We need a driverless fork truck for warehouses that move pallets all day between floor spots and low racking and can't find drivers. It has to lift 1,500 kg, load centre 500 mm, to 2,500 mm, and do the full lift in 25 seconds or less. Pallets are 1200 x 1000 and EUR 1200 x 800, taken from the short side; fork mountings to ISO 2328 class 2. Floors are flat concrete, indoors, with people walking about, so plan for ISO 3691-4. On long runs it should do 1.3 m/s. It must turn inside a 4 m circle, pass a 2.4 m door with the forks down, and stay under 2.6 m long, 1.3 m wide and 2,100 kg empty, because of the goods lifts our customers have.

It runs on 24 V and should work three hours between charges. It has to use our existing docks: they come in from the truck's right, centred 352 mm above the floor, with two power pads 94 mm apart, one above the other, and two pilot pads between them, 120 A. Staff must also be able to walk it away by hand. People lean on things, so the steering handle has to take 400 N and any other hand lever 200 N.

We plan 150 a year. Works cost should come in around EUR 40,000, and I don't want much money tied up in tooling. We have our own machining, plate and sheet work, welding and painting, and regular suppliers for castings, forgings, extrusions, gears, mouldings, formed plastics, rubber, hydraulics, wiring and electronics. Tell me plainly what you can't promise yet.

# The design

**What the pallets and the goods lift demand**

The load is 14.7 kN, 500 mm ahead of the fork face. On a truck under 1.3 m wide, a 1,000 mm pallet between support legs leaves less than 150 mm a side for leg, wheel and clearance. That is too little, so the forks must pick it up ahead of the legs and carry it back above them. The worst cases are full reach for tipping, full height for the mast, and driving with people near.

**1. Move the whole mast, not just the forks**

A scissor linkage on the carriage could give the reach with a fixed mast. But the load's lever to the lift chains would grow from 711 to about 1,300 mm, and with it the carriage's roller loads. I therefore slide the mast 590 mm along channels in the legs. At full reach the fork face is at x = 1,855 and the leg noses end at 1,822: 33 mm clear.

Tipping is about the load wheels at x = 1,703. At full reach the load centre is 652 mm ahead of them: 1,500 x 0.652 = 978 kg·m. To balance that, the 1,850 kg truck needs its own centre of mass 0.53 m behind the axle, or 0.61 m for an evenly loaded pallet, whose centre lies 100 mm further out; I estimate 0.7 m. A 409 kg steel slab between the bulkheads, 1.11 m behind the axle, gives 455 kg·m of it.

**2. Rails set by roller pressure**

Taken from the short side, an evenly loaded pallet has its centre at 600 mm, 811 mm from the lift chains. Carriage rollers 510 mm apart would then take 12.2 kN each and press the rails with 840 MPa, against about 820 for S355. They therefore stand 582 mm apart, and load and carriage press each with about 10.7 kN. On a 79.5 mm roller with 16 mm of flat tread that is 0.418 x √(10,700 x 210,000 / (16 x 39.75)) = 790 MPa. The scissor linkage would have brought over 1,000. The reach rollers, 99.5 mm, carry about 25.6 kN each with this pallet: 790 MPa.

A purpose-rolled mast section would save welding, but 150 trucks use only 1.2 km of it a year. I weld I-sections from S355 flats with full-penetration seams, then mill the tracks. Rollers take no side load well, so greased bronze pads in the stud noses do, and keep the rollers 2.2 mm off the webs.

**3. One central cylinder, doubled by chains**

In normal work no driver looks through the mast, so a single cylinder can stand in the middle. Chains double its 1,245 mm stroke and take the forks' top from 40 to 2,530 mm. The last 30 mm are for what 1,500 kg take off at the load centre, about 20 mm: 3 of chain stretch (0.2% of 1.6 m), 9 of fork bending (4 in the blade, 5 from the shank) and 8 of mast lean (0.012 rad x 690 mm). It needs 2 x (14.7 + 1.9) + 1.3 = 34.5 kN; a 55 mm bore gives 38 kN at 16 MPa. The 35 mm ram, pin-ended over 1,356 mm, buckles at 83 kN; a stay holds the barrel upright. Each chain carries 8.3 kN and breaks at 70.

**4. Tilt the forks, not the mast**

Tilting the mast 5° would shift a load at 2.5 m by 220 mm and put pivots in the sliding base. Instead the fork bars hang from a 25 mm shaft in the carriage, and two 50 mm cylinders push the frame 250 mm below it. With its centre at 600 mm, the load asks for 14.7 x 0.687 = 10.1 kN·m, plus about 0.3 for the frame's weight; 12 MPa gives 11.8. Range: 3° down, 5° up.

**5. One wheel drives and steers**

Two fixed drive wheels would need swivelling load wheels, and a 235 mm leg over a 210 mm wheel has no height for a swivel. One bought upright drive unit turns ±90° and pivots the truck about its load axle.

- Traction: 160 N·m on a 115 mm radius gives 1.39 kN. Rolling 3,350 kg at 2% takes 0.66 kN.
- Steering at standstill: 0.6 x 10.8 kN x 26.5 mm (the 75 mm tyre width / √8) = 170 N·m, with an estimated 1.1 t on the wheel. The geared servo gives 240.
- Reach: a 40 mm cylinder pulls 9.2 kN at 12 MPa, against roughly 1 kN of rolling drag.
- Load wheels: if they bore everything, 1,675 kg each; the tyres are rated 1,800.

Sprung castors steady the rear corners with only 40 kg of preload each, so that the drive wheel keeps its grip.

**6. People, hands and the dock**

Two safety lidars at the cut rear corners and a touch strip round the bumper guard the direction of fast travel. Forks first, speed is held to 0.3 m/s. A tiller drives the truck by hand; a cam releases the brake only in the middle of its pitch, and a gas spring raises it when let go. The lever rods are 10 mm 42CrMo4: 200 N x 198 mm gives about 400 MPa at the hub, too much for mild steel.

The dock's 120 A pass from copper contact to cable lug through a copper sleeve, so that no plastic lies in the clamped joint.

**7. Lines that follow the movements**

A folding arm carries hoses and leads across the reach. The carriage's lines run at 55 mm radius over a grooved pulley on the inner mast and are clamped at both ends. The traction motor's leads hang in a slack loop between two clamps, to take the ±90°.

**How it is made at 150 a year**

The cost aim and the dislike of tooling decide most of this.

- Chassis, legs, mast ties, carriage: laser- or flame-cut S235 and S355, bent where needed, and mostly welded. Castings would need patterns and gain little.
- Slewing-ring recess and steering-post sockets: milled in one set-up after welding, because they set the gear centres.
- Gantry: sawn 80 x 40 x 3 tube, welded. Control cabinet, and the brackets for lidars and signal tower: bent DC01 sheet.
- Hood, lid and tiller pod: thermoformed ABS, trimmed by router. One-sided tools suit large, drafted shapes.
- Tiller head shells: moulded PA6-GF30, the one pair of injection tools, for their inner screw posts and hollow grips.
- Studs, pins, hubs, sheaves: turned; the sheave's tread is induction-hardened.
- Ring gear and pinion: hobbed.
- Bought: drive unit, slewing ring, cylinders, power unit, forged forks, chains, rollers, battery, controllers, sensors.

**Order of assembly and service**

1. Weld the chassis with its gantry, mill the deck, paint; bolt in the counterweight and fit the load wheels.
2. Weld both masts and the carriage. Stand the lift cylinder in the outer mast and slide the carriage into the inner one from below. Lower the inner mast into the outer from above, then screw in the top rollers.
3. Fit chains, tilt cylinders, fork frame, forks and backrest.
4. Roll the mast into the legs from the front, close the channels, pin the reach cylinder, fit the folding arm.
5. Fit slewing ring, drive unit, steering, castors, controllers, hydraulics and battery.
6. Fit bumper, lidars, charging block, tiller, covers and cabinet. Fill, calibrate, proof-load.

The battery lid lifts off without tools. Four screws free the rear grille, which opens the way to fuses and contactors. Once the tiller's pod and the lever rods are off, the hood comes off with the tiller left on.

**Check against the brief**

- 1,500 kg at 500 mm: to be tested. Forks (900 kg each), chains, rollers and cylinders carry it on paper; tipping needs a tilt-table test.
- 2,500 mm lift: met by calculation, 2,530 mm unloaded and 2,530 - 20 = 2,510 mm at the load centre under 1,500 kg; to be measured at the proof-load.
- Lift time: met by calculation, 2,490 mm at 120 mm/s = 20.8 s of the allowed 25; the ram then needs 34.5 kN x 0.06 m/s = 2.1 kW, and a pump of about 80% efficiency asks 2.6 of its motor's 3 kW.
- Pallets and ISO 2328 class 2: met for size; forks slide in to 560 mm overall for EUR pallets. Full load on an evenly loaded pallet, with its centre at 600 mm: to be tested. Rails and tilt cylinders carry it on paper; so do the forks, with nothing in hand, as 750 kg x 600 mm is just their 900 kg x 500 mm. Tipping, 1,500 x 0.752 = 1,128 kg·m, asks for 1,128 / 1,850 = 0.61 m of the estimated 0.7; the tilt table may still call for a heavier counterweight.
- Size: met, 2,335 x 1,150 x 2,125 mm with the tiller up; pushed right down, it makes the truck about 2,450 mm long. The limits are 2,600 long, 1,300 wide and 2,400 for the door.
- Empty mass: 1,850 kg by estimate, against 2,100; to be weighed, as a heavier counterweight would eat into the 250 kg left.
- Turning circle: met, 2 x 1.766 m from the load axle's middle = 3.53 m of the allowed 4, or about 3.64 m with the tiller right down.
- 1.3 m/s on long runs: not shown yet. Body first, 1.5 m/s is planned; 1.3 takes 108 rpm and 0.66 kN x 1.3 m/s = 0.86 kW at the wheel, which the drive's maker must confirm.
- Three hours: to be tested. 24 V x 210 Ah = 5.0 kWh allows 1.7 kW on average if drained flat, 1.3 at 80% use; the mean demand has to be worked out.
- Docks: met in position and pad layout, on the right, 352 mm up, with power pads 94 mm apart and the pilots between; contact heating to be tested.
- 400 N and 200 N: to be tested. The tiller arm sees 29 MPa, its 20 mm spindle about 400 N x 485 mm / 736 mm³ = 264 MPa, so it needs a stronger steel than S235.
- Walking it away by hand: to be tested under power; how to steer it with a flat battery has to be worked out.
- ISO 3691-4: not met yet, for want of scanners at the fork end; with them, to be tested and assessed.
- EUR 40,000: not costed. Bought drives, cut plate and formed covers serve it; the welded and milled rails work against it. Quotes and shop times have to be added up before release.

A weak spot I accept: wide pallets must rise above the 235 mm legs before the mast draws in.

Rail pressure stays open: only about 3% in hand, which a load 25 mm off centre can use up. The rails need a harder steel, or the rollers a wider spacing.

Another I can't accept: no personnel scanner at the fork end and so slow travel that way, which can still pin someone. Before release, a safety lidar at each leg nose must stop the truck; its place, and its field in front of a pallet, have to be worked out and may cost some width.

The model doesn't have these two lidars yet.

design.py (build123d, millimetres) builds the pieces and their assembly, and ends with product, the parts list, where each made piece names the folder of its shop programs. Its other words: bodies: what moves as one, the first standing still; joins: how the copies of a body hold; joints: a tree, each at 0 in the pose drawn; flexible: thin and springy; stops: copies that meet at the end of a range; loops: pins that close a linkage; couples: gears, screws, belts and cables; followers: pushed along until they touch; rolls: how it runs on the floor; springs: their two ends; cables: drawn only; order: each copy with the way it comes from, and how far; show: about six seconds of the product at work; along: threaded on before the wire is fixed; bends: pressed aside as the other moves; in_place: wound, tied or threaded where it sits; carries: the load of its use; yearly: how many are made in a year; spec: the ratings, loads, sizes and flows of such a product; drives: what moves each axis; tools: tool points with their payload. Part 1 of 8:

FILE: design.py
"""Autonomous reach stacker, 1500 kg, 2500 mm lift. The forks point to +x; x = 0 is the bumper's rear edge."""
import functools
import math

from build123d import *


X, Y, Z = Vector(1, 0, 0), Vector(0, 1, 0), Vector(0, 0, 1)
ADD, CUT, KEEP = Mode.ADD, Mode.SUBTRACT, Mode.INTERSECT
SIDES = (-1, 1)  # right, left
PITCH = {3: 0.5, 4: 0.7, 5: 0.8, 6: 1, 8: 1.25, 10: 1.5, 12: 1.75, 16: 2, 20: 2.5}
CLINCH = {4: 5.4, 5: 6.4}  # holes for self-clinching nuts
CLEAR = {3: 3.4, 4: 4.5, 5: 5.5, 6: 6.6, 8: 9, 10: 11, 12: 13.5, 16: 17.5, 20: 22}

# Travel of the axes
REACH, RAM, TILT_DOWN, TILT_UP, STEER = 590, 1245, 3, 5, 90

# Body
WIDTH, BODY_Y, SIDE_T, SIDE_BEND = 1150, 450, 12, 20
BAY_Y = BODY_Y - SIDE_T
SILL_Z, SKIRT_X, SKIRT_TOP, SKIRT_Y, CORNER_Y = 88, 80, 253, 220, 331
WALL_T, REAR_WALL_X, FRONT_WALL_X, REAR_WALL_TOP, FRONT_WALL_TOP = 25, 460, 690, 900, 880
BAY_X, BAY_FRONT = REAR_WALL_X + WALL_T, FRONT_WALL_X + WALL_T
DECK_Z, DECK_TOP = 235, 260
WEIGHT_T, WEIGHT_SHOULDER, WEIGHT_TOP, WEIGHT_SEAT_Y = 200, 335, 415, 348  # keeps the drive wheel down at full reach and height
WEIGHT_BOLTS = [(BAY_FRONT, y, 295) for y in (-330, -150, 150, 330)]
TUNNEL = [(-80, 80), (80, 80), (80, 150, 20), (-80, 150, 20)]  # way of the reach cylinder and its hoses
VENTS = [(702, 762, 100), (702, 721, 70), (702, 680, 36)]  # x, z, length
VENT_W, VENT_SLOPE = 13, -10
TRIM_SCREW = (FRONT_WALL_X + WALL_T / 2, 855)
SKIRT_PLUG_AT, SKIRT_PLUG_D = (195, 180), 25
POWER_SLOT, DECK_WAY_D, CHARGE_WAY_D, FOOT_WAY_D = (130, 44), 36, 60, 44
POWER_WAY, HOSE_Y, HOSE_IN_Z, HOSE_OUT_Z, HOSE_SLOT = (0, 822), 408, 585, 400, (120, 30)  # cable ways in the bulkheads
HOSE_LANES = {"lift": (-42, 16), "tilt out": (-24, 10), "tilt in": (-9, 10), "camera": (4, 6), "height": (15, 6), "low switch": (25, 4), "top switch": (34, 4), "reach": (44, 6)}  # height in the slot, diameter
DECK_WAYS = [(150, -280), (150, 280), (425, 130)]  # for the lidar leads and the reach hoses
FAN_AT, FAN_SIZE, FAN_H, FAN_HOLE, FAN_PITCH = (385, -320), 120, 38, 112, 105  # blows in under the controllers; the rear grille lets the air out
FAN_SCREWS = [(FAN_AT[0] + a * FAN_PITCH / 2, FAN_AT[1] + b * FAN_PITCH / 2) for a in SIDES for b in SIDES]

# Legs and load wheels
LEG_Y, LEG_TOP, LEG_T, LEG_BEND, LEG_REAR, LEG_CORNER, LEG_FRONT, NOSE_X = 560, 235, 8, 10, 385, 452, 1724, 1822
RAIL_Y, RAIL_W, RAIL_H, RAIL_WALL, RAIL_END = 417, 55, 140, 20, 1762
RAIL_TOP, RAIL_STOP_T, RAIL_STOP_W = 200, 10, 42
RAIL_BACK, RAIL_Z = RAIL_Y + RAIL_W, RAIL_TOP - RAIL_H / 2
RAIL_SCREWS = [s * (RAIL_H - RAIL_WALL) / 2 for s in SIDES]
LEG_END_AT = (424, 499)
NOSE_W, NOSE_EDGE = 100, 12
NOSE = [(LEG_FRONT, 160), (NOSE_X, 160), (NOSE_X, 212, 14), (1754, LEG_TOP, 30), (LEG_FRONT, LEG_TOP)]
WING_X, AXLE_PLATE_X, AXLE_PLATE_T = 925, 1585, 15
AXLE_X, WHEEL_R, WHEEL_W, WHEEL_Y, RIM_R, ARCH_R = 1703, 105, 75, 492, 87, 112
BEARING_W, BEARING_AT, BEARING_GAP, HUB_FACE = 18, 5, 10, 56  # two 6208, measured from the wheel's inner face
BEARING_END = BEARING_AT + 2 * BEARING_W + BEARING_GAP
CAP_T, CAP_SCREW_R, AXLE_WASHER_T = 4, 51, 4

# Bumper
BUMPER_T, BUMPER_END, BUMPER_R, EDGE_W, EDGE_H = 8, 640, 125, 15, 28
EDGE_RAIL_T, EDGE_LEAD_AT = 6, (230, 70)  # the rail backs the touch strip over its whole height
BUMPER_SCREWS = [(x, s * 505, SILL_Z - BUMPER_T) for s in SIDES for x in (490, 600)]
SKIRT_SCREWS = [(SKIRT_X + SIDE_T / 2, y, SILL_Z - BUMPER_T) for y in (-260, -90, 90, 260)]

# Drive and steering
DRIVE_X, DRIVE_R, DRIVE_W, DISC_Y, HUB_Y = 265, 115, 75, 10, 22
SLEW_H, SLEW_STEP, SLEW_OUTER_R, SLEW_INNER_R, SLEW_SINK = 35, 10, 135, 92, 11
MODULE, RING_TEETH, PINION_TEETH, GEAR_W, BACKLASH = 3, 80, 18, 25, 0.2
SLEW_D, SEAT_Z, SPIGOT_D, SPIGOT_L = 295, DECK_TOP - 2, 20, 4  # the ring's recess and the posts' spigots set the gears' centres
GEAR_Z = SEAT_Z + SLEW_H + SLEW_STEP
PINION_Y = -MODULE * (RING_TEETH + PINION_TEETH) / 2
MOUNT_Z, MOUNT_T, STEER_SCREW_R, STEER_PILOT, WASHER_T = GEAR_Z + 40, 10, 38, 50, 2.5
MOUNT_POSTS = [(DRIVE_X + s * 45, -205) for s in SIDES]
MOUNT_SOCKETS = [(x - DRIVE_X, y - PINION_Y, 0) for x, y in MOUNT_POSTS]
MOTOR_H, BRAKE_H, ENCODER_H, MOTOR_STUDS = 270, 55, 30, [(-32, 56), (0, 65), (32, 56)]
# The motor's leads are clamped over the steering axis and again before the controller. Between the clamps they hang in a loop that takes the +-90 degrees.
LEAD_LANES = {"U": (-32, 12), "encoder": (-20, 6), "safe encoder": (-12, 6), "V": (0, 12), "brake": (16, 6), "W": (32, 12)}  # place in the clamp, diameter
LEAD_CLAMP_T, LEAD_CLAMP_L, LEAD_SCREWS, LEAD_SPACER = 12, 20, (-44, 44), 35
LEAD_CLAMP_X, LEAD_BRACKET_T, LEAD_BRACKET_Z = 325, 5, 737
CASTOR_X, CASTOR_Y, CASTOR_R, CASTOR_TRAIL, CASTOR_RACE, CASTOR_T = 250, 335, 62.5, 35, 150, 8
CASTOR_HOLES = [(a * 45, b * 50) for a in SIDES for b in SIDES]

# Hydraulic unit, battery and controllers
PUMP_AT, PUMP_FEET, FOOT_T, TANK_H = (350, 290), [(a * 60, b * 108) for a in SIDES for b in SIDES], 5, 270
GAUGE_PORT, GAUGE_THREAD, GAUGE_L = (-20, 55, TANK_H + 30), 12, 48  # in the valve block, on the cylinder's side of the lift's seat valve
BATTERY_X, BATTERY_SIZE, BATTERY_FEET = 588, (186, 620, 400), [(a * 55, b * 330) for a in SIDES for b in SIDES]
BATTERY_DECK, BATTERY_PLUG_AT, BATTERY_PLUG_L = BATTERY_SIZE[2] - 25, (48, 205), 90  # the plug's mating face, on the battery's top
PANEL_T, PANEL_Y, PANEL_Z = 8, (-425, 165), (330, 745)
PANEL_X = REAR_WALL_X - PANEL_T
PANEL_SCREWS = [(PANEL_X, y, z) for y in (PANEL_Y[0] + 15, PANEL_Y[1] - 15) for z in (PANEL_Z[0] + 15, PANEL_Z[1] - 15)]
EAR_T, EAR = 4, 9  # the mounting flange of a boxed unit, and how far its screws stand beyond the box
BODY_UNITS = {  # y, z, width, height, depth
    "traction": (-290, 615, 170, 130, 70), "pump": (-290, 440, 170, 130, 70), "steering": (-90, 680, 120, 85, 50), "safe": (-90, 590, 110, 50, 40),
    # Fuses and contactors stand left of the traction motor, with their studs in a straight line from the hatch.
    "main": (102, 470, 60, 70, 80), "second": (102, 392, 60, 70, 80), "charge": (102, 548, 60, 70, 80), "fuse": (103, 672, 90, 35, 40), "branch": (102, 615, 60, 35, 40)}

# Hood and lid: sections run from the sill over the shoulder and the shelf to the top
HOOD_WALL, HOOD_Z, HOOD_END, HOOD_SIDE_END, HOOD_NOTCH_Y, CREASE_Y, HOOD_DRAFT = 3, 256, 450, 375, 432, 338, 1.3
HOOD_MID = [(80, 230), (95, 517), (135, 727), (318, 757), (352, 934), (480, 944)]
HOOD_SIDE = [(200, 230), (208, 500), (221, 679), (318, 745), (354, 915), (480, 922)]
HOOD_SEAM = [(88, HOOD_Z), (200, 300), (322, 341), (360, 372), (371, 430), (HOOD_SIDE_END, 680)]
HOOD_BRACKET_Z, HOOD_FOOT_AT, HOOD_FOOT_T = 802, (122, 200), 20
# The tiller's plate and swivel pass through a notch under the pod, open to the front: the hood lifts 14 and draws off rearward with the tiller left on
HOOD_WINDOW, HOOD_WINDOW_Z = [(300, 133), (366, 133, 11), (402, 97, 11), (402, 64, 11), (HOOD_END + 15, 64)], 828
DESK_AT, DESK_SLOPE, DESKS = (323, 0, 822), 50, [(-275, 130), (290, 160)]  # pockets: y, width
RECESS_AT, RECESS_LEAN = (102, 0, 400), 7
RECESS = [(210, 400), (170, 20, 40), (0, -8, 500), (-170, 20, 40), (-210, 400), (-170, 400), (-128, 202, 8), (0, 192, 500), (128, 202, 8), (170, 400)]
SHIELD_H, SHIELD_WALL, SHIELD_R, GRILLE_T = 12, 2, 5, 2
HATCH = [(-168, 298), (-140, 42), (0, 20), (140, 42), (168, 298)]  # behind the rear panel: the way to the fuses, the oil filler and the brake's release
HATCH_R, HATCH_SCREWS = 12, [(s * x, y) for x, y in ((182, 280), (157, 70)) for s in SIDES]
GRILLE_SLOT, GRILLE_STEP, GRILLE_COLUMNS, GRILLE_ROWS = (32, 4), 10, 27, (62, 99, 136, 173)
TOP_SLOPE = math.degrees(math.atan2(HOOD_MID[5][1] - HOOD_MID[4][1], HOOD_MID[5][0] - HOOD_MID[4][0]))
LID_X, LID_Y, LID_Z, LID_WALL = (451, 689), 437, 850, 3
LID_ARCH = [(440, 944), (570, 931), (700, 893)]
LID_NOTCH = (64, 889)  # half width and top, over the tiller plate
LID_TRAYS = [(-40, 310), (245, 100)]  # y, length
LEVER_Y, LEVER_AT, LEVER_LEAN, LEVER_SWING, LEVER_ROD = (-305, -262), (414, 825), 32, 12, 176
LEVER_SEAT, LEVER_FLANGE, LEVER_HOLES, KNOB_Z, KNOB_PILOT, KNOB_THREAD = 19, 10, (-41, -63), 135, 22, 20
KNOB = [(0, 0), (7, 0), (8, 22), (14, 72), (14, 88), (11, 95), (0, 95)]
SLOT_X, SLOT_W = (352, 404), 20

# Tiller
TILLER_X, TILLER_PLATE_Z, TILLER_PLATE_TOP, SWIVEL_Z, SWIVEL_FLOOR = 288, 865, 885, 905, 915
PIVOT_AT, TILLER_RISE, TILLER_RANGE, SWING = (308, 983), 32, (-6, 45), 80
POD_Y, POD_WALL, POD_SCREWS = 135, 4, [(280, 875), (154, 783)]
POD_PROFILE = [(140, 700), (78, 850, 90), (100, 910, 42), (200, 921, 300), (322, 925, 70), (358, 942, 30), (460, 951), (460, 690)]
POD_SHEET, POD_FOOT, POD_END, POD_FLOOR, POD_HOLE, POD_SEAM = 3, 729, 438, 901, 84, 0.6
ARM_W, ARM_H, ARM_SPAN, ARM_SCREWS, EAR_Y = 50, 40, (-28, 330), (176, 310), 50.5
STRUT_FOOT, STRUT_HEAD = (294, 938), (127, -43)  # on the swivel; along and across the arm
STRUT_HOLE = 5.98  # reamed under size: only their press fit keeps the strut's pins in
GAS_SPRING_EYES_L = 185  # length extended, between the eyes' middles
GAS_SPRING_EYES_STROKE = 60  # stroke
GAS_SPRING_EYES_ROD = 6  # rod diameter
GAS_SPRING_EYES_TUBE = 15  # tube diameter
GAS_SPRING_EYES_BODY = 90  # tube length
GAS_SPRING_EYES_PIN = 6.1  # hole in the eye
GAS_SPRING_EYES_EYE = 12  # eye's outer diameter
GAS_SPRING_EYES_T = 6  # eye's thickness
GAS_SPRING_EYES_END = 16  # eye's middle to its shoulder
SWIVEL_R, SWIVEL_Y, SWIVEL_RIM, EAR_THICK, SWIVEL_SCREWS = 80, 56, -48, 25, [(s * 22, s * 17) for s in SIDES]
STOP_R, STOP_D, STOP_SLOT, ANGLE_SCREW = 31, 10, 15, 46
STOP_HOLE = 9.97  # reamed under size for the dowels
DRIVE_ZONE, CAM_R, CAM_LIFT, CAM_RAMP, CAM_T = (-1, 35), 40, 1.5, 4, 8  # the cam holds the brake switch in between these pitches only
BRAKE_SWITCH_W, BRAKE_SWITCH_HOLES = 12, [(-19, -15), (-3, -15)]  # from the plunger's tip: along the switch, and toward the pivot
HEAD_ROWS = [(140, 64, -27, 28), (200, 88, -35, 37), (270, 112, -52, 44), (360, 116, -64, 48), (460, 90, -30, 46)]  # along the arm, width, bottom, top
HEAD_WALL, GRIP_D, GRIP_BEND, GRIP_PATH = 3, 34, 42, [(398, 30), (356, 178), (266, 178), (200, 22)]
HEAD_KEYS, HEAD_KEY_Y, HEAD_KEY_Z, THROTTLE_AT = (244, 275, 306), 28, 36, (406, 66, 23)
HEAD_END, HEAD_SEAM, HEAD_DRAFT, HEAD_GATE, BELLY_STEM = 420, -4, 3, 25, 16
THROTTLE_SWING, BELLY_STROKE = 20, 4
BELLY_FLANGE = (36, 20, 2.5)  # the stem's outer flange takes the body's push into the head's end wall
HEAD_POSTS = [(u, s * y, z) for u, y, z in ((228, 36, 14), (350, 32, 14), (311, 178, HEAD_SEAM)) for s in SIDES]  # where the shells' screw posts meet

# Gantry and cabinet
POST_X, POST_D, POST_W, POST_WALL, POST_R, POST_Z, GANTRY_TOP = 418, 80, 40, 3, 6, 511, 2101
POST_Y = BAY_Y + POST_W / 2
BAR_Z = GANTRY_TOP - POST_W / 2
BAR_HOLES, BAR_HOLE = (-438, -312, 312, 438), (64, 34)
POST_WINDOW_Z, POST_WINDOW, LAMP_Z = 985, (76, 40, 7), 2045
POST_WAY_Z, POST_WAY, BAR_WAY = 700, (64, 34), (68, 26)  # cable ways
CAB_X, CAB_Y, CAB_Z, CAB_T, DOOR_X, DOOR_LAP, DOOR_R = (201, 456), 398, (1526, 1882), 2, 168, 234, 30
CROSS_Z, CAB_WAY_Y = CAB_Z[0] - POST_W / 2, 345
DOOR_SCREWS, CAB_SCREWS = [(220, 1552), (220, 1858)], [(405, 1622), (405, 1784)]
CAB_BRACKET_X, CAB_BRACKET_Z = (395, 445), (1596, 1810)
CAB_SHIM, DOOR_GAP = 5, 2  # a side: shims chosen in assembly take up the gantry's welding, a foam strip the door's
DOOR_Y, DOOR_SEAM = CAB_Y + DOOR_GAP, 208  # the strips that lap the cabinet's ends are butted on the door here, and welded from inside
HINGE_X, HINGE_Y, HINGE_L, KNUCKLE_R, DOOR_OPEN, DOOR_TURNS = CAB_X[0] - 0.5, 286, 90, 5, 90, 16
HINGE_ROWS, HINGE_HOLES = (CAB_X[0] + 12, DOOR_X + 14), (-32, 0, 32)
SCREEN_AT, SCREEN_SIZE, SCREEN_CUT = (31, 1672), (264, 176), (232, 148)
SCREEN_SCREWS = [(a * 124, b * 60) for a in SIDES for b in SIDES]
KEY_Y, KEY_Z = 231, (1781, 1716, 1651, 1586)
STOP_AT, PLUG_AT, LOUVRE_AT = (309, 1658), (309, 1598), (312, 1818)
LOUVRE_SLOT, LOUVRE_ROWS, LOUVRE_PLATE, LOUVRE_T = (72, 5), [10 * k - 35 for k in range(8)], 98, 1
LOUVRE_SCREWS = [(LOUVRE_AT[0] + a * 42, LOUVRE_AT[1] + b * 42) for a in SIDES for b in SIDES]
SPEAKER_AT, VENT_AT, TOWER_AT = (389, 333), (388, -332), (305, 455)
ANTENNA_AT, ANTENNA_STUD = ((309, 1585), (300, 60)), 16  # on the left end and under the floor, outside the steel
TOWER_SCREWS = [(TOWER_AT[0] + s * 28, 1852) for s in SIDES]
CHASSIS_X, CHASSIS_T = 428, 3  # the cabinet's mounting plate
CAB_UNITS = {"computer": (-180, 1770, 230, 130, 75), "safety": (-215, 1620, 150, 100, 95), "switch": (70, 1790, 120, 80, 45), "converter": (240, 1790, 110, 90, 55)}
BOARD_AT, BOARD_SIZE, BOARD_T, BOARD_LIFT = (150, 1630), (160, 80), 1.6, 10
TERMINALS = ("supply", "units", "stop A", "coil A", "check", "mirror", "stop B", "coil B", "lamps", "network")
TERMINAL_X, TERMINAL_Y = {key: 14 * k - 63 for k, key in enumerate(TERMINALS)}, -34
BOARD_HOLES = [(a * (BOARD_SIZE[0] / 2 - 5), b * (BOARD_SIZE[1] / 2 - 5)) for a in SIDES for b in SIDES] + [(0, TERMINAL_Y + 12)]
BOX_X, BOX_Y, BOX_Z, BOX_KNEE, BOX_T = (323, 518), 162, 2006, 2044, 3
BOX_SCREWS = [(x, s * 138) for x in (BOX_X[0] + 20, BOX_X[1] - 20) for s in SIDES]
TOP_LIDAR_X, TOP_LIDAR_H, TOP_LIDAR_GAP, GUARD_Z = 396, 21, (44, 53), 2032
TOP_LIDAR_SCREWS = [(TOP_LIDAR_X - 30, s * 22) for s in SIDES]

# Corner lidars, in the frame of the cut corner: out from the face, along it, up
LIDAR_OUT, LIDAR_ROOF, LIDAR_FOOT, LIDAR_T, LIDAR_SCREW_Z, LIDAR_WAY_Z = 58, 233, 118, 3, (145, 175), 205

# Charging block
CHARGE_AT, CHARGE_SIZE, CHARGE_DEPTH, INSULATOR_T, INSULATOR_EDGE = (633, 352), (180, 150), 80, 25, 4
CONTACT_SIZE, PILOT_SIZE, CONTACT_R, CONTACT_PROUD = (170, 40, 10), (62, 20, 6), 3, 1  # they are let into the insulator
CONTACT_FACE = CHARGE_DEPTH + INSULATOR_T + CONTACT_PROUD
CONTACT_Z, CONTACT_SCREWS, PILOT_X, PILOT_SCREWS, CHARGE_BOLT_X = 47, (-71, 0, 71), 41, (-19, 19), 80
CHARGE_BOLT_SINK, CHARGE_BOLT_HEAD, CHARGE_WASHER_T = 15, 13, 1.6  # the heads lie 8 below the contacts
# The 120 A pass from contact to cable lug through a copper sleeve. An M10 screw and a conical spring washer clamp these three, and no plastic
SLEEVE_D, SLEEVE_END, PALM_T, SPRING_WASHER_T, LUG_REACH, LUG_BARREL = 22, CHARGE_DEPTH - 2, 3, 2.5, 20, 22
CHARGE_WAY_Z, LUG_WAY = 30, (-4, -3, 0)  # the hole in the side plate, above the counterweight; the upper lug's way to it

MAST_L, FLANGE_W, FLANGE_T, WEB_W, WEB_T = 1940, 55, 16, 80, 12
TRACK_STOCK, ROOT_R = 4, 4  # milled off each track; between the two, it stays as a rib that the web is welded to
WEB_BEVEL = 5  # K-groove at 45 degrees on a 2 mm root face, welded through from both sides: milled flush, the seam keeps the web's 12 mm as its throat
WELD_ROOM = 95  # the tie flange's outer lip is cut away this high, so that the foot stud is welded all round
OUTER_X, OUTER_Y, OUTER_Z = 1071, 360.5, 70  # middle of the section, and its foot
INNER_X, INNER_Y, INNER_Z = 1087, 304.5, 80
MAST_HALF = WEB_W / 2 + FLANGE_T
FLANGE_X = (WEB_W + FLANGE_T) / 2
OUTER_FACE = OUTER_Y + FLANGE_W / 2
ROLLER_D, ROLLER_W, ROLLER_BORE, COLLAR, PILOT_D, PILOT_L = 79.5, 19, 35, 22.8, 25, 11
STUD_GAP = OUTER_Y - INNER_Y - WEB_T  # from the face that a mast stud stands on to the web that it points at
# Side thrust: a greased bronze pad in each stud's nose runs on that web, and keeps the roller 2.2 off it. 2.9 kN press it with 7 MPa.
THRUST_D, THRUST_L, THRUST_PLAY, THRUST_BACK = 25, 11, 0.5, 1.2  # a screw sets the play at the rail's tightest place, and can go back so far
THRUST_Z, SETTER_L, LOCKER_L = STUD_GAP - THRUST_PLAY - THRUST_L, 20, 12
STUD_SEAT = ROLLER_BORE / 2 + 0.01
SHIM_T, REACH_ROLLER_D, REACH_ROLLER_W, REACH_COLLAR = 1, RAIL_H - 2 * RAIL_WALL - 0.5, 33, 10
TOP_ROLLER_Z, FOOT_ROLLER_Z, CARRIAGE_ROLLER_Z, REACH_ROLLER_X = 1968, 125, (130, 712), (766, 1121)
CHEEK_T, CHEEK_X = 20, (728, 1185)
CHEEK_FACE = OUTER_FACE + CHEEK_T
PAD_X, PAD_Z, PAD_SCREWS, PAD_T, PAD_SHIM, PAD_SINK = (865, 1055), RAIL_TOP - RAIL_WALL / 2, (-18, 18), 8, 0.8, 1
FOOT_Z, FOOT_TOP, BEAM_X, BEAM_T, BEAM_TOP = 140, 170, 832, 20, 260
EAR_Z, EAR_X, EAR_FOLD, EAR_WING, EAR_PLATE = (1730, 2008), 940, 72, 118, 10
TIE_Z, TIE_TOP, TIE_THREAD = 1730, 1770, (940, -137)
HEAD_Z, HEAD_TOP = 1990, INNER_Z + MAST_L
LOW_TIE_Z, LOW_TIE_T = (175, 220), 20
LOW_TIE_SCREWS = [(INNER_X - MAST_HALF - LOW_TIE_T, s * INNER_Y, z) for s in SIDES for z in (187, 208)]
RAM_X, RAM_TOP, RAM_SCREW, RAM_FOOT = 1073, 1879, 30, [(a * 25, b * 50) for a in SIDES for b in SIDES]
BARREL_R, STAY_T, STAY_Z, STAY_SCREWS, U_BOLT_R = 32.5, 5, 1678, [(942, s * 22) for s in SIDES], 35.5  # the stay keeps the ram from buckling
RAM_SCREWS = [(a * RAM_SCREW, b * RAM_SCREW) for a in SIDES for b in SIDES]
SHEAVE_X, SHEAVE_Z, CHAIN_Y, CHAIN_PITCH, WRAP_LINKS, REAR_LINKS, FRONT_LINKS = 993, 1916, 215, 19.05, 10, 4, 71
CHAIN_R = CHAIN_PITCH / 2 / math.sin(math.pi / 2 / WRAP_LINKS)
END_LINKS, LEAF_R = 3, 7.5
SHEAVE_BEARING_W, SHEAVE_W, SHEAVE_LUG_T, NUT_H, SLEEVE_L = 27, 40, 25, 14.8, 48
SHEAVE_GROOVE, SHEAVE_ROOT_R, SHEAVE_SEAT = 28, 1.5, 35.99  # the chain's groove and its corners; the radius of the bearing's seat
SHEAVE_TREAD = CHAIN_R - LEAF_R - 0.1
SHEAVE_LUG_Y, SHEAVE_LUG_FOOT = INNER_Y - FLANGE_W / 2 - SHEAVE_LUG_T, 1820  # the lug lies against the rear flange's edge
SHEAVE_COLLAR = SHEAVE_LUG_Y - CHAIN_Y - SHEAVE_BEARING_W / 2
PULLEY_X, PULLEY_Z, PULLEY_R, PULLEY_Y = 1102, 1920, 55, (46, 86)  # for the carriage's hoses and data lead
CARRIAGE_LINES = {"tilt out": 54.5, "tilt in": 67, "camera": 78}  # y on the pulley
LINE_LANES = [(y, HOSE_LANES[key][1]) for key, y in CARRIAGE_LINES.items()]
# The lines are clamped at both ends of the reeving: on the chain yoke, and on a post on the mast foot, whose slots take up their slack.
CLAMP_T, CLAMP_L, CLAMP_SQUEEZE, CLAMP_SCREWS = 8, 30, 0.35, (43, 89)  # each half's groove is so much shallower than the line's radius
CLAMP_X, FOOT_CLAMP_X, FOOT_CLAMP_Z, TAKE_UP = PULLEY_X + PULLEY_R - CLAMP_T, PULLEY_X - PULLEY_R + CLAMP_T, 335, 24
CLAMP_POST_T, CLAMP_POST_SCREWS = 6, [(1094, 86), (1116, 86)]
# From the pulley's axis: two pins 1.6 off its rim keep a slack line in its groove. The front one stands high, so that the backrest passes it at full back tilt.
KEEPERS = [(-64.5, 23.5), (48.5, 48.5)]
PORT_Z, STAND_X, STAND_Y, LINES_Y, LIFT_HOSE_Y = 208, 890, 10, 85, 190  # the hoses' way to the mast
CARRIER_PINS = [(775, 385), (795, -340), (BEAM_X + BEAM_T / 2, -70)]  # a folding arm carries them across the reach: on the bulkhead, its elbow, on the mast
CARRIER_W, CARRIER_T, CARRIER_BUSH, CARRIER_FLOAT = 30, 20, 14, 0.1
CARRIER_SHOULDER, CARRIER_WASHER_T = 25, 2  # the screw's shoulder leaves the arm 1 of end play between its washers
CARRIER_STEP = CARRIER_WASHER_T + CARRIER_FLOAT + CARRIER_T
CARRIER_L = [math.dist(a, b) for a, b in zip(CARRIER_PINS, CARRIER_PINS[1:])]
CARRIER_POSTS, GUIDE_T, GUIDE_OUT, GUIDE_FOOT = ((230, 595), (190,)), 6, 25, (22, 40)  # along each arm; the lines run to its right
LINER_T, LINER_SIZE, LINER_PLAY = 10, (136, 24), 0.6  # each half of a hose guide; the lines slide in it
LINER_SCREWS = [(a * 60, b * 16) for b in SIDES for a in SIDES]
GUIDE_UP = HOSE_OUT_Z - BEAM_TOP - 2 * CARRIER_STEP
FOOT_WAYS = [(STAND_X, LINES_Y), (PULLEY_X - PULLEY_R - 9, LINES_Y), (STAND_X, LIFT_HOSE_Y)]
GUARD_SCREWS = [(OUTER_X - MAST_HALF + FLANGE_T / 2, z) for z in (450, 950)]
SWITCH_AT = (OUTER_X - MAST_HALF, -OUTER_Y + 12, 905)
TOP_SWITCH_AT = (915, -70, TIE_Z)
LIFT_WIRE_AT, REACH_WIRE_AT = (965, 62, FOOT_TOP), (BAY_FRONT, -230, 215)
WIRE_MOUTH, WIRE_ASIDE, WIRE_EYE = 94, 10, 16  # above the encoder's foot, and off its middle; the eye's height

# Pins and cylinders
PIN_D, LUG_T, LUG_R, LUG_H, EYE_W, EYE_GAP = 20, 10, 25, 35, 20, 0.5
GRIP = EYE_W + 2 * EYE_GAP + 2 * LUG_T
REACH_PINS, REACH_Z = (435, 1135), FOOT_Z - LUG_H
TILT_PINS, TILT_Y, TILT_Z, TILT_AT = (1000, 1170), 170, 280, (1178, 530)
REACH_BORE, REACH_ROD, TILT_BORE, TILT_ROD = 40, 25, 50, 30
PORT_AT, PORT_H = (42, 66), 12  # from the base eye, the second beyond the stroke; above the bore
SHAFT_D, SHAFT_BUSH, END_FLOAT = 25, 28, 0.5
TILT_IN, TILT_OUT = 13.5, 22

# Carriage and forks: ISO 2328 class 2, 407 over the bars and a 16 x 13 lip
PLATE_T = 20
PLATE_Y = INNER_Y - WEB_T / 2 - STUD_GAP - PLATE_T
UPRIGHT_Y, SHAFT_Y = PLATE_Y - END_FLOAT - PLATE_T, PLATE_Y + PLATE_T + END_FLOAT
YOKE_Z, YOKE_T, SHELF_T = 470, 30, 20
FORK_X, FORK_Y, FORK_Z, FORK_L, FORK_W, FORK_T, FORK_H, HEEL_R, TAPER_L, TIP_T = 1265, 305, 5, 1070, 100, 35, 515, 25, 520, 12
TIP_R = FORK_W / 2 - 2
HEEL_OUT, GROOVE, GROOVE_TOP = 45, 6, 350  # the upset heel's outer radius; the tip sensor's lead lies in a groove underneath
STRIP_W, STRIP_T, STRIP_TOP = 10, 2, GROOVE_TOP - 40  # a steel strip, let in flush by the fork's maker, closes it up to where the lead leaves
TIP_SENSOR_X, TIP_SENSOR_SIZE, TIP_ROOF = FORK_L - 60, (40, 20, 7.5), 4
FORK_UNIT_Y, FORK_UNIT_EAR, FORK_UNIT_SIZE = 52, 31, (44, 56, 26)  # inclinometer and input module, behind the tilt bar
PALLET_SWITCH_Z, PALLET_SWITCH_EAR = 135, 42
FLAP_PIVOT, FLAP_L, FLAP_T, FLAP_SWING = (15, FORK_T - 8), 125, 4, 25  # up and out from the switch's foot; the flap stands 49 ahead of the forks at the deck, and trips at 40
BAR_T, BAR_H, BAR_Y, BAR_LOW, BAR_HIGH, LIP_W, LIP_H, HOOK_W = 25, 100, 385, 81, 488, 16, 13, 60
BAR_FACE = FORK_X - FORK_T
BAR_X = BAR_FACE - BAR_T
END_T, END_X, END_Z, TOP_BAR_Z, TOP_BAR_H, STOP_Y, STOP_T = 25, (1189, 1250), (320, 550), 525, 20, 272, 25
END_SCREWS, REST_BOLTS = [(BAR_X + 13, z) for z in (408, 455)], [(1226, 335), (1226, 508)]
REST_X, REST_W, REST_T, REST_Y, REST_TOP, REST_MID, REST_FOOT, REST_BARS, REST_STEP = 1206, 45, 6, 487, 930, 653, 400, 6, 147
REST_R, REST_CURL, BRACKET_T = 55, 40, 10
BRACKET_Y = BAR_Y + END_T


def at(point, up=Z, x=None):
    """A place: its z axis points up, its x axis along x."""
    up = Vector(up)
    return Plane(Vector(point), x_dir=x or (Y if abs(up.X) > 0.9 else X - up * up.X), z_dir=up).location


def circle_of(count, radius, start=0):
    return [(radius * math.cos(a), radius * math.sin(a)) for a in (math.radians(start + 360 * k / count) for k in range(count))]


def both_sides(half):
    """An outline that is symmetric about y = 0, from its left half."""
    return half + [(p[0], -p[1], *p[2:]) for p in reversed(half)]


def box_points(a0, a1, b0, b1, radius=0):
    return [(a, b, radius) if radius else (a, b) for a, b in ((a0, b0), (a1, b0), (a1, b1), (a0, b1))]


def outline(plane, points):
    """A polygon; a third number rounds that corner."""
    with BuildSketch(plane) as shape:
        Polygon(*[p[:2] for p in points], align=None)
        for p in points:
            if len(p) > 2:
                fillet(shape.vertices().sort_by_distance((p[0], p[1], 0))[0], p[2])
    return shape.sketch


def folded(points, thickness, radius):
    """The section of a bent sheet: one face runs through the points, the metal lies to their left."""
    ways = [(Vector(b) - Vector(a)).normalized() for a, b in zip(points, points[1:])]
    near, far = [], []
    for k, p in enumerate(points):
        a, b = ways[max(k - 1, 0)], ways[min(k, len(ways) - 1)]
        q = Vector(p) + Z.cross(a + b) * (thickness / (1 + a.dot(b)))
        turn = a.cross(b).Z
        radii = ((), ()) if abs(turn) < 1e-6 else ((radius + thickness,), (radius,))[::1 if turn > 0 else -1]
        near.append((*p, *radii[0]))
        far.append((q.X, q.Y, *radii[1]))
    return near + far[::-1]


def raised(plane, points, start, end, mode=ADD):
    extrude(outline(plane.offset(start), points), end - start, dir=plane.z_dir, mode=mode)


def upward(points, z0, z1, mode=ADD):
    """Extrudes an outline in x, y."""
    raised(Plane.XY, points, z0, z1, mode)


def along(points, x0, x1, mode=ADD):
    """Extrudes an outline in y, z."""
    raised(Plane.YZ, points, x0, x1, mode)


def across(points, y0, y1, mode=ADD):
    """Extrudes an outline in x, z."""
    raised(Plane.XZ, points, -y0, -y1, mode)


def block(x0, x1, y0, y1, z0, z1, radius=0, mode=ADD):
    upward(box_points(x0, x1, y0, y1, radius), z0, z1, mode)


def boss(points, way, d, length, mode=ADD):
    with Locations(*[at(p, way) for p in points]):
        Cylinder(d / 2, length, align=(Align.CENTER, Align.CENTER, Align.MIN), mode=mode)


def slots(places, length, width, depth):
    """Round-ended slots, along each place's x, sunk from its face."""
    with BuildSketch(*[Plane(p) for p in places]) as shape:
        SlotOverall(length, width)
    extrude(shape.sketch, -depth, mode=CUT)


def turned(points, place=Location(), mode=ADD):
    """Revolves a section of radius and height."""
    revolve(outline(Plane(place * Plane.XZ.location), points), Axis(place.position, Plane(place).z_dir), mode=mode)


def ring(bore, d, z0, z1, edge=0, mode=ADD):
    rim = [(d / 2 - edge, z0), (d / 2, z0 + edge), (d / 2, z1 - edge), (d / 2 - edge, z1)] if edge else [(d / 2, z0), (d / 2, z1)]
    turned([(bore / 2, z0), *rim, (bore / 2, z1)], mode=mode)


def sink(points, out, section):
    tool = Solid.revolve(Face(Wire.make_polygon([(r, 0, z) for r, z in section])), 360, Axis.Z)
    add([at(p, out) * tool for p in points], mode=CUT)


def holes(points, out, d, depth):
    """Plain holes, from a face that looks along out."""
    sink(points, out, [(0, 0), (d / 2, 0), (d / 2, -depth), (0, -depth)])


def tapped(points, out, d, depth):
    """Blind threads: drilled three pitches deeper, to the drill's point."""
    core, floor = round(d - PITCH[d], 1) / 2, -depth - 3 * PITCH[d]
    sink(points, out, [(0, 0), (d / 2, 0), (d / 2, -depth), (core, -depth), (core, floor), (0, floor - 0.6 * core)])


def countersunk(points, out, d, depth, below=0):
    head, r = 1.12 * d + below, CLEAR[d] / 2
    sink(points, out, [(0, 0), (head, 0), (r, r - head), (r, -depth), (0, -depth)])


def hexagon(flats, z0, z1, mode=ADD):
    upward(circle_of(6, flats / math.sqrt(3)), z0, z1, mode)


def teeth(count, z0, z1):
    """A spur gear with 20 degree involute flanks, a tooth on +x."""
    pitch = MODULE * count / 2
    base, root, tip = pitch * math.cos(math.radians(20)), pitch - 1.25 * MODULE, pitch + MODULE
    involute = lambda r: math.tan(math.acos(min(base / r, 1))) - math.acos(min(base / r, 1))
    half = lambda r: (math.pi * MODULE / 2 - BACKLASH) / 2 / pitch + involute(pitch) - involute(r)
    start = max(base, root)
    with BuildSketch(Plane.XY.offset(z0)) as gear:
        with BuildLine():
            for k in range(count):
                spot = lambda r, side, k=k: Vector(r, 0).rotate(Axis.Z, 360 * k / count + side * math.degrees(half(r)))
                for side in SIDES:
                    ThreePointArc(spot(start, side), spot((start + tip) / 2, side), spot(tip, side))
                    if root < base:
                        Line(spot(root, side), spot(start, side))
                Line(spot(tip, -1), spot(tip, 1))
                Line(spot(root, 1), spot(root, -1, k + 1))
        make_face()
    extrude(gear.sketch, z1 - z0, dir=Z)


def ears(unit):
    """Where the screws of a boxed unit stand on its plate: y, z."""
    y, z, width = unit[:3]
    return [(y + s * (width / 2 + EAR), z) for s in SIDES]


def corner(side):
    """The cut rear corner: x points out of its face, z up."""
    middle = (BODY_Y - CORNER_Y) / 2
    return at((SKIRT_X + middle, side * (CORNER_Y + middle), 0), Z, (-1, side, 0))


def spot(place, *point):
    return (place * Pos(*point)).position


DESK = at(DESK_AT, Vector(0, 0, 1).rotate(Axis.Y, -DESK_SLOPE), -Y)  # x to the right, y up the slope
PANEL = at(RECESS_AT, (-X).rotate(Axis.Y, RECESS_LEAN), -Y)
HOOD_TOP = at((HOOD_MID[4][0], 0, HOOD_MID[4][1]), Z.rotate(Axis.Y, -TOP_SLOPE))
HOOD_SCREWS = [spot(HOOD_TOP, 70, s * 110, 0) for s in SIDES]
DASH = DESK * Pos(-DESKS[1][0], 78, 0)
DASH_SCREWS = [spot(DASH, s * 62, 25, 0) for s in SIDES]
ARM = Pos(PIVOT_AT[0], 0, PIVOT_AT[1]) * Rot(0, TILLER_RISE, 180)  # x along the arm, z its upper face
BELLY = ARM * Pos(HEAD_END, 0, HEAD_SEAM)
THROTTLES = [ARM * at((THROTTLE_AT[0], s * THROTTLE_AT[1], THROTTLE_AT[2]), Y * s, (2, 0, -1)) for s in SIDES]
CAM_WAY = Plane(ARM * Rot(0, -sum(TILLER_RANGE) / 2, 0)).x_dir  # from the brake switch to the pivot
BRAKE_SWITCH = at(ARM.position - CAM_WAY * CAM_R + Y * (EAR_Y - EAR_THICK - BRAKE_SWITCH_W / 2), CAM_WAY, Y.cross(CAM_WAY))
STRUT_A, STRUT_B = Vector(STRUT_FOOT[0], 0, STRUT_FOOT[1]), spot(ARM, STRUT_HEAD[0], 0, STRUT_HEAD[1])
STRUT_L = (STRUT_B - STRUT_A).length
ARM_STOPS = [spot(ARM * Rot(0, -a, 0), u, 0, -(ARM_H + STOP_D) / 2) for a, u in zip(TILLER_RANGE, (30, -22))]  # under the arm, and under its tail
TILLER_BOLTS = [(BAY_X, s * 38, (TILLER_PLATE_Z + TILLER_PLATE_TOP) / 2) for s in SIDES]
LEVERS = [at((LEVER_AT[0], y, LEVER_AT[1]), Z.rotate(Axis.Y, -LEVER_LEAN)) for y in LEVER_Y]
LEVER_SCREWS = [(REAR_WALL_X - LEVER_FLANGE, y, LEVER_AT[1] + z) for y in LEVER_Y for z in LEVER_HOLES]
WHEELS = [at((AXLE_X, s * WHEEL_Y, WHEEL_R), Y * s, Z) for s in SIDES]
CHARGE = at((CHARGE_AT[0], -BODY_Y, CHARGE_AT[1]), -Y)
SHEAVES = [at((SHEAVE_X, s * CHAIN_Y, SHEAVE_Z), -Y * s) for s in SIDES]
EAR_WAY = (-X).rotate(Axis.Z, EAR_FOLD)
# Each roller stud, by the face that it stands on
REACH_STUDS = [at((x, s * CHEEK_FACE, RAIL_Z), Y * s) for s in SIDES for x in REACH_ROLLER_X]
MAST_STUDS = [at((OUTER_X, s * (INNER_Y + WEB_T / 2), FOOT_ROLLER_Z), Y * s) for s in SIDES]
MAST_STUDS += [at((INNER_X, s * (PLATE_Y + PLATE_T), z), Y * s) for s in SIDES for z in CARRIAGE_ROLLER_Z]
SHEAVE_STUDS = [at((SHEAVE_X, s * SHEAVE_LUG_Y, SHEAVE_Z), -Y * s) for s in SIDES]
TOP_STUDS = [at((INNER_X, s * (OUTER_Y - WEB_T / 2), TOP_ROLLER_Z), -Y * s, Z) for s in SIDES]
PADS = [at((x, s * CHEEK_FACE, PAD_Z), Y * s) for s in SIDES for x in PAD_X]
# Each pin, by the face under its head
PINS = [at((x, -GRIP / 2, REACH_Z), -Y) for x in REACH_PINS]
PINS += [at((x, s * (TILT_Y - GRIP / 2), TILT_Z), -Y * s) for x in TILT_PINS for s in SIDES]
SWITCHES = [at(SWITCH_AT, -X, Z), at(TOP_SWITCH_AT, -Z, Y)]
WIRES = [at(LIFT_WIRE_AT, Z, Y), at(REACH_WIRE_AT, X, Y)]
WIRE_MOUTHS = [spot(p, 0, -WIRE_ASIDE, WIRE_MOUTH) for p in WIRES]
WIRE_EYES = [at((WIRE_MOUTHS[0].X, WIRE_MOUTHS[0].Y, YOKE_Z), -Z), at((BEAM_X, WIRE_MOUTHS[1].Y, WIRE_MOUTHS[1].Z), -X)]
# The carrier's arms by their top faces, x from the first pin; each pivot by the face that its screw goes into
CARRIERS = [at((*a, BEAM_TOP + k * CARRIER_STEP), Z, Vector(b) - Vector(a)) for k, a, b in zip((2, 1), CARRIER_PINS, CARRIER_PINS[1:])]
CARRIER_PIVOTS = [Pos(*p, BEAM_TOP + k * CARRIER_STEP) for k, p in zip((1, 1, 0), CARRIER_PINS)]
GUIDE_POSTS = [arm * Pos(u, 0, 0) for arm, posts in zip(CARRIERS, CARRIER_POSTS) for u in posts]
# Each hose slot, by the face that its guide is screwed to
GUIDES = [at((BAY_FRONT, HOSE_Y, HOSE_OUT_Z), X, Z), at((STAND_X, STAND_Y + 4, HOSE_OUT_Z), Y, Z), at((REAR_WALL_X, HOSE_Y, HOSE_IN_Z), -X, Z)]
GUIDES += [p * at((0, -GUIDE_OUT, GUIDE_UP), -X, Z) for p in GUIDE_POSTS]
FORKS = [Pos(FORK_X, s * FORK_Y, FORK_Z) for s in SIDES]
FORK_UNITS = [at((BAR_X, s * FORK_UNIT_Y, TILT_Z), -X, Z) for s in SIDES]
PALLET_SWITCH = at((BAR_FACE, 0, PALLET_SWITCH_Z), X)
FLAP = PALLET_SWITCH * Pos(0, *FLAP_PIVOT) * Rot(-FLAP_SWING, 0, 0)
BATTERY_PLUG = at((BATTERY_X + BATTERY_PLUG_AT[0], BATTERY_PLUG_AT[1], WEIGHT_TOP + BATTERY_DECK))
GAUGE = Pos(*PUMP_AT, DECK_TOP) * at(GAUGE_PORT, Y)
# Each lead clamp by the middle of its parting; z points away from what it is screwed to, and the leads run along y
LEAD_RISE = LEAD_SPACER + LEAD_CLAMP_T
LEAD_CLAMPS = [at((DRIVE_X, 0, GEAR_Z + GEAR_W + MOTOR_H + BRAKE_H + LEAD_RISE), Z, X),
               at((LEAD_CLAMP_X, BODY_UNITS["traction"][0] - BODY_UNITS["traction"][2] / 5, BODY_UNITS["traction"][1] + BODY_UNITS["traction"][3] / 2 - 9), -Z, Y)]
LEAD_BRACKET_SCREWS = [(PANEL_X, spot(LEAD_CLAMPS[1], s * 32, 0, 0).Y, LEAD_BRACKET_Z) for s in SIDES]
LUG_Y = [s * (GRIP - LUG_T) / 2 for s in SIDES]
ANCHORS = [Pos(SHEAVE_X + a * CHAIN_R, s * CHAIN_Y, SHEAVE_Z - links * CHAIN_PITCH) for a, links in ((-1, REAR_LINKS), (1, FRONT_LINKS)) for s in SIDES]
ANCHOR_NUTS = [Pos(p.position.X, p.position.Y, z - k * NUT_H) for k in (1, 2) for p, z in zip(ANCHORS, [TIE_Z - SLEEVE_L] * 2 + [YOKE_Z] * 2)]

ANCHOR_NUTS += [Pos(p.position.X, p.position.Y, z) for p, z in zip(ANCHORS, [TIE_TOP] * 2 + [YOKE_Z + YOKE_T] * 2)]
LAMPS = [at((POST_X, s * (POST_Y + POST_W / 2), LAMP_Z), Y * s, -Z) for s in SIDES] + [at((BOX_X[0] - BOX_T, 0, GUARD_Z), -X, -Z)]
KEYS = [at((DOOR_X, KEY_Y, z), -X, Z) for z in KEY_Z]
STOP_BUTTONS, PLUG = [at((STOP_AT[0], s * CAB_Y, STOP_AT[1]), Y * s) for s in SIDES], at((PLUG_AT[0], -CAB_Y, PLUG_AT[1]), -Y)
HINGES = [Pos(HINGE_X, s * HINGE_Y, CAB_Z[1]) for s in SIDES]
ANTENNAS = [at((ANTENNA_AT[0][0], CAB_Y, ANTENNA_AT[0][1]), Y), at((*ANTENNA_AT[1], CAB_Z[0]), -Z)]
DOOR_BOLTS = [at((x, s * (DOOR_Y + CAB_T), z), Y * s) for s in SIDES for x, z in DOOR_SCREWS]
SCREEN = at((DOOR_X, *SCREEN_AT), -X, -Y)
UNIT_SCREWS = [(CHASSIS_X, *p) for unit in CAB_UNITS.values() for p in ears(unit)]
FACE = CHARGE * Pos(0, 0, CONTACT_FACE)  # of the charging contacts
CHARGE_LUGS = [CHARGE * at((0, s * CONTACT_Z, SLEEVE_END), -Z, way) for s, way in zip(SIDES, (Y, LUG_WAY))]
BOARD = at((CHASSIS_X - BOARD_LIFT, *BOARD_AT), -X, -Y)


# ---------------------------------------------------------------- chassis

def side_plate(side):
    """A flank, folded round the cut corner to the rear skirt."""
    cut_x = SKIRT_X + BODY_Y - CORNER_Y
    flat_x = cut_x + (SIDE_BEND + SIDE_T) * math.tan(math.radians(22.5))
    fold = [(SKIRT_X, side * (SKIRT_Y + 1)), (SKIRT_X, side * CORNER_Y), (cut_x, side * BODY_Y), (flat_x + 10, side * BODY_Y)]
    post_rear, post_front = POST_X - POST_D / 2, POST_X + POST_D / 2
    profile = [(flat_x, SILL_Z), (flat_x, 292), (flat_x + 10, 304), (324, 337), (363, 370, 40), (374, 430), (post_rear - 1, POST_Z), (post_front, POST_Z), (post_front, 921),
               (640, 906, 800), (845, 832, 70), (872, 700, 900), (908, 425), (WING_X, 232), (WING_X, RAIL_TOP), (BAY_FRONT, RAIL_TOP), (BAY_FRONT, SILL_Z)]
    face, out = Plane(corner(side) * Plane.YZ.location), Y * side
    with BuildPart() as part:
        upward(folded(fold[::-side], SIDE_T, SIDE_BEND), SILL_Z, 292)
        raised(face, [(-side * 66, 292), (side * 68, SKIRT_TOP), (side * 200, SKIRT_TOP), (side * 200, 300), (-side * 66, 300)], -120, 5, CUT)
        across(profile, side * BAY_Y, side * BODY_Y)
        across([(flat_x + 2, 80), (232, 124, 12), (312, 126, 12), (345, 80)], side * (BAY_Y - 1), side * (BODY_Y + 1), CUT)  # castor notch
        for x, z, length in VENTS:
            way = X.rotate(Axis.Y, -VENT_SLOPE)
            slots([at(Vector(x, side * BODY_Y, z) + way * (length / 2), out, way)], length + VENT_W, VENT_W, SIDE_T)
        countersunk([(TRIM_SCREW[0], side * BODY_Y, TRIM_SCREW[1])], out, 10, SIDE_T)
        holes([spot(corner(side), 0, 0, z) for z in LIDAR_SCREW_Z], face.z_dir, 6, SIDE_T)
        holes([spot(corner(side), 0, 0, LIDAR_WAY_Z)], face.z_dir, 14, SIDE_T)
        tapped([(x, y, SILL_Z) for x, y, _ in SKIRT_SCREWS if y * side > SKIRT_Y], -Z, 6, 14)
        if side < 0:
            holes([spot(CHARGE, s * CHARGE_BOLT_X, 0, 0) for s in SIDES], out, 6, SIDE_T)
            holes([spot(CHARGE, 0, CHARGE_WAY_Z, 0)], out, CHARGE_WAY_D, SIDE_T)
    return part.part


def make_right_side_plate():
    return side_plate(-1)


def make_left_side_plate():
    return side_plate(1)


def make_skirt_plate():
    with BuildPart() as part:
        along(box_points(-SKIRT_Y, SKIRT_Y, SILL_Z, SKIRT_TOP), 0, SIDE_T)
        holes([(0, *SKIRT_PLUG_AT)], -X, SKIRT_PLUG_D, SIDE_T)
        tapped([(SIDE_T / 2, y, SILL_Z) for _, y, _ in SKIRT_SCREWS if abs(y) < SKIRT_Y], -Z, 6, 14)
    return part.part
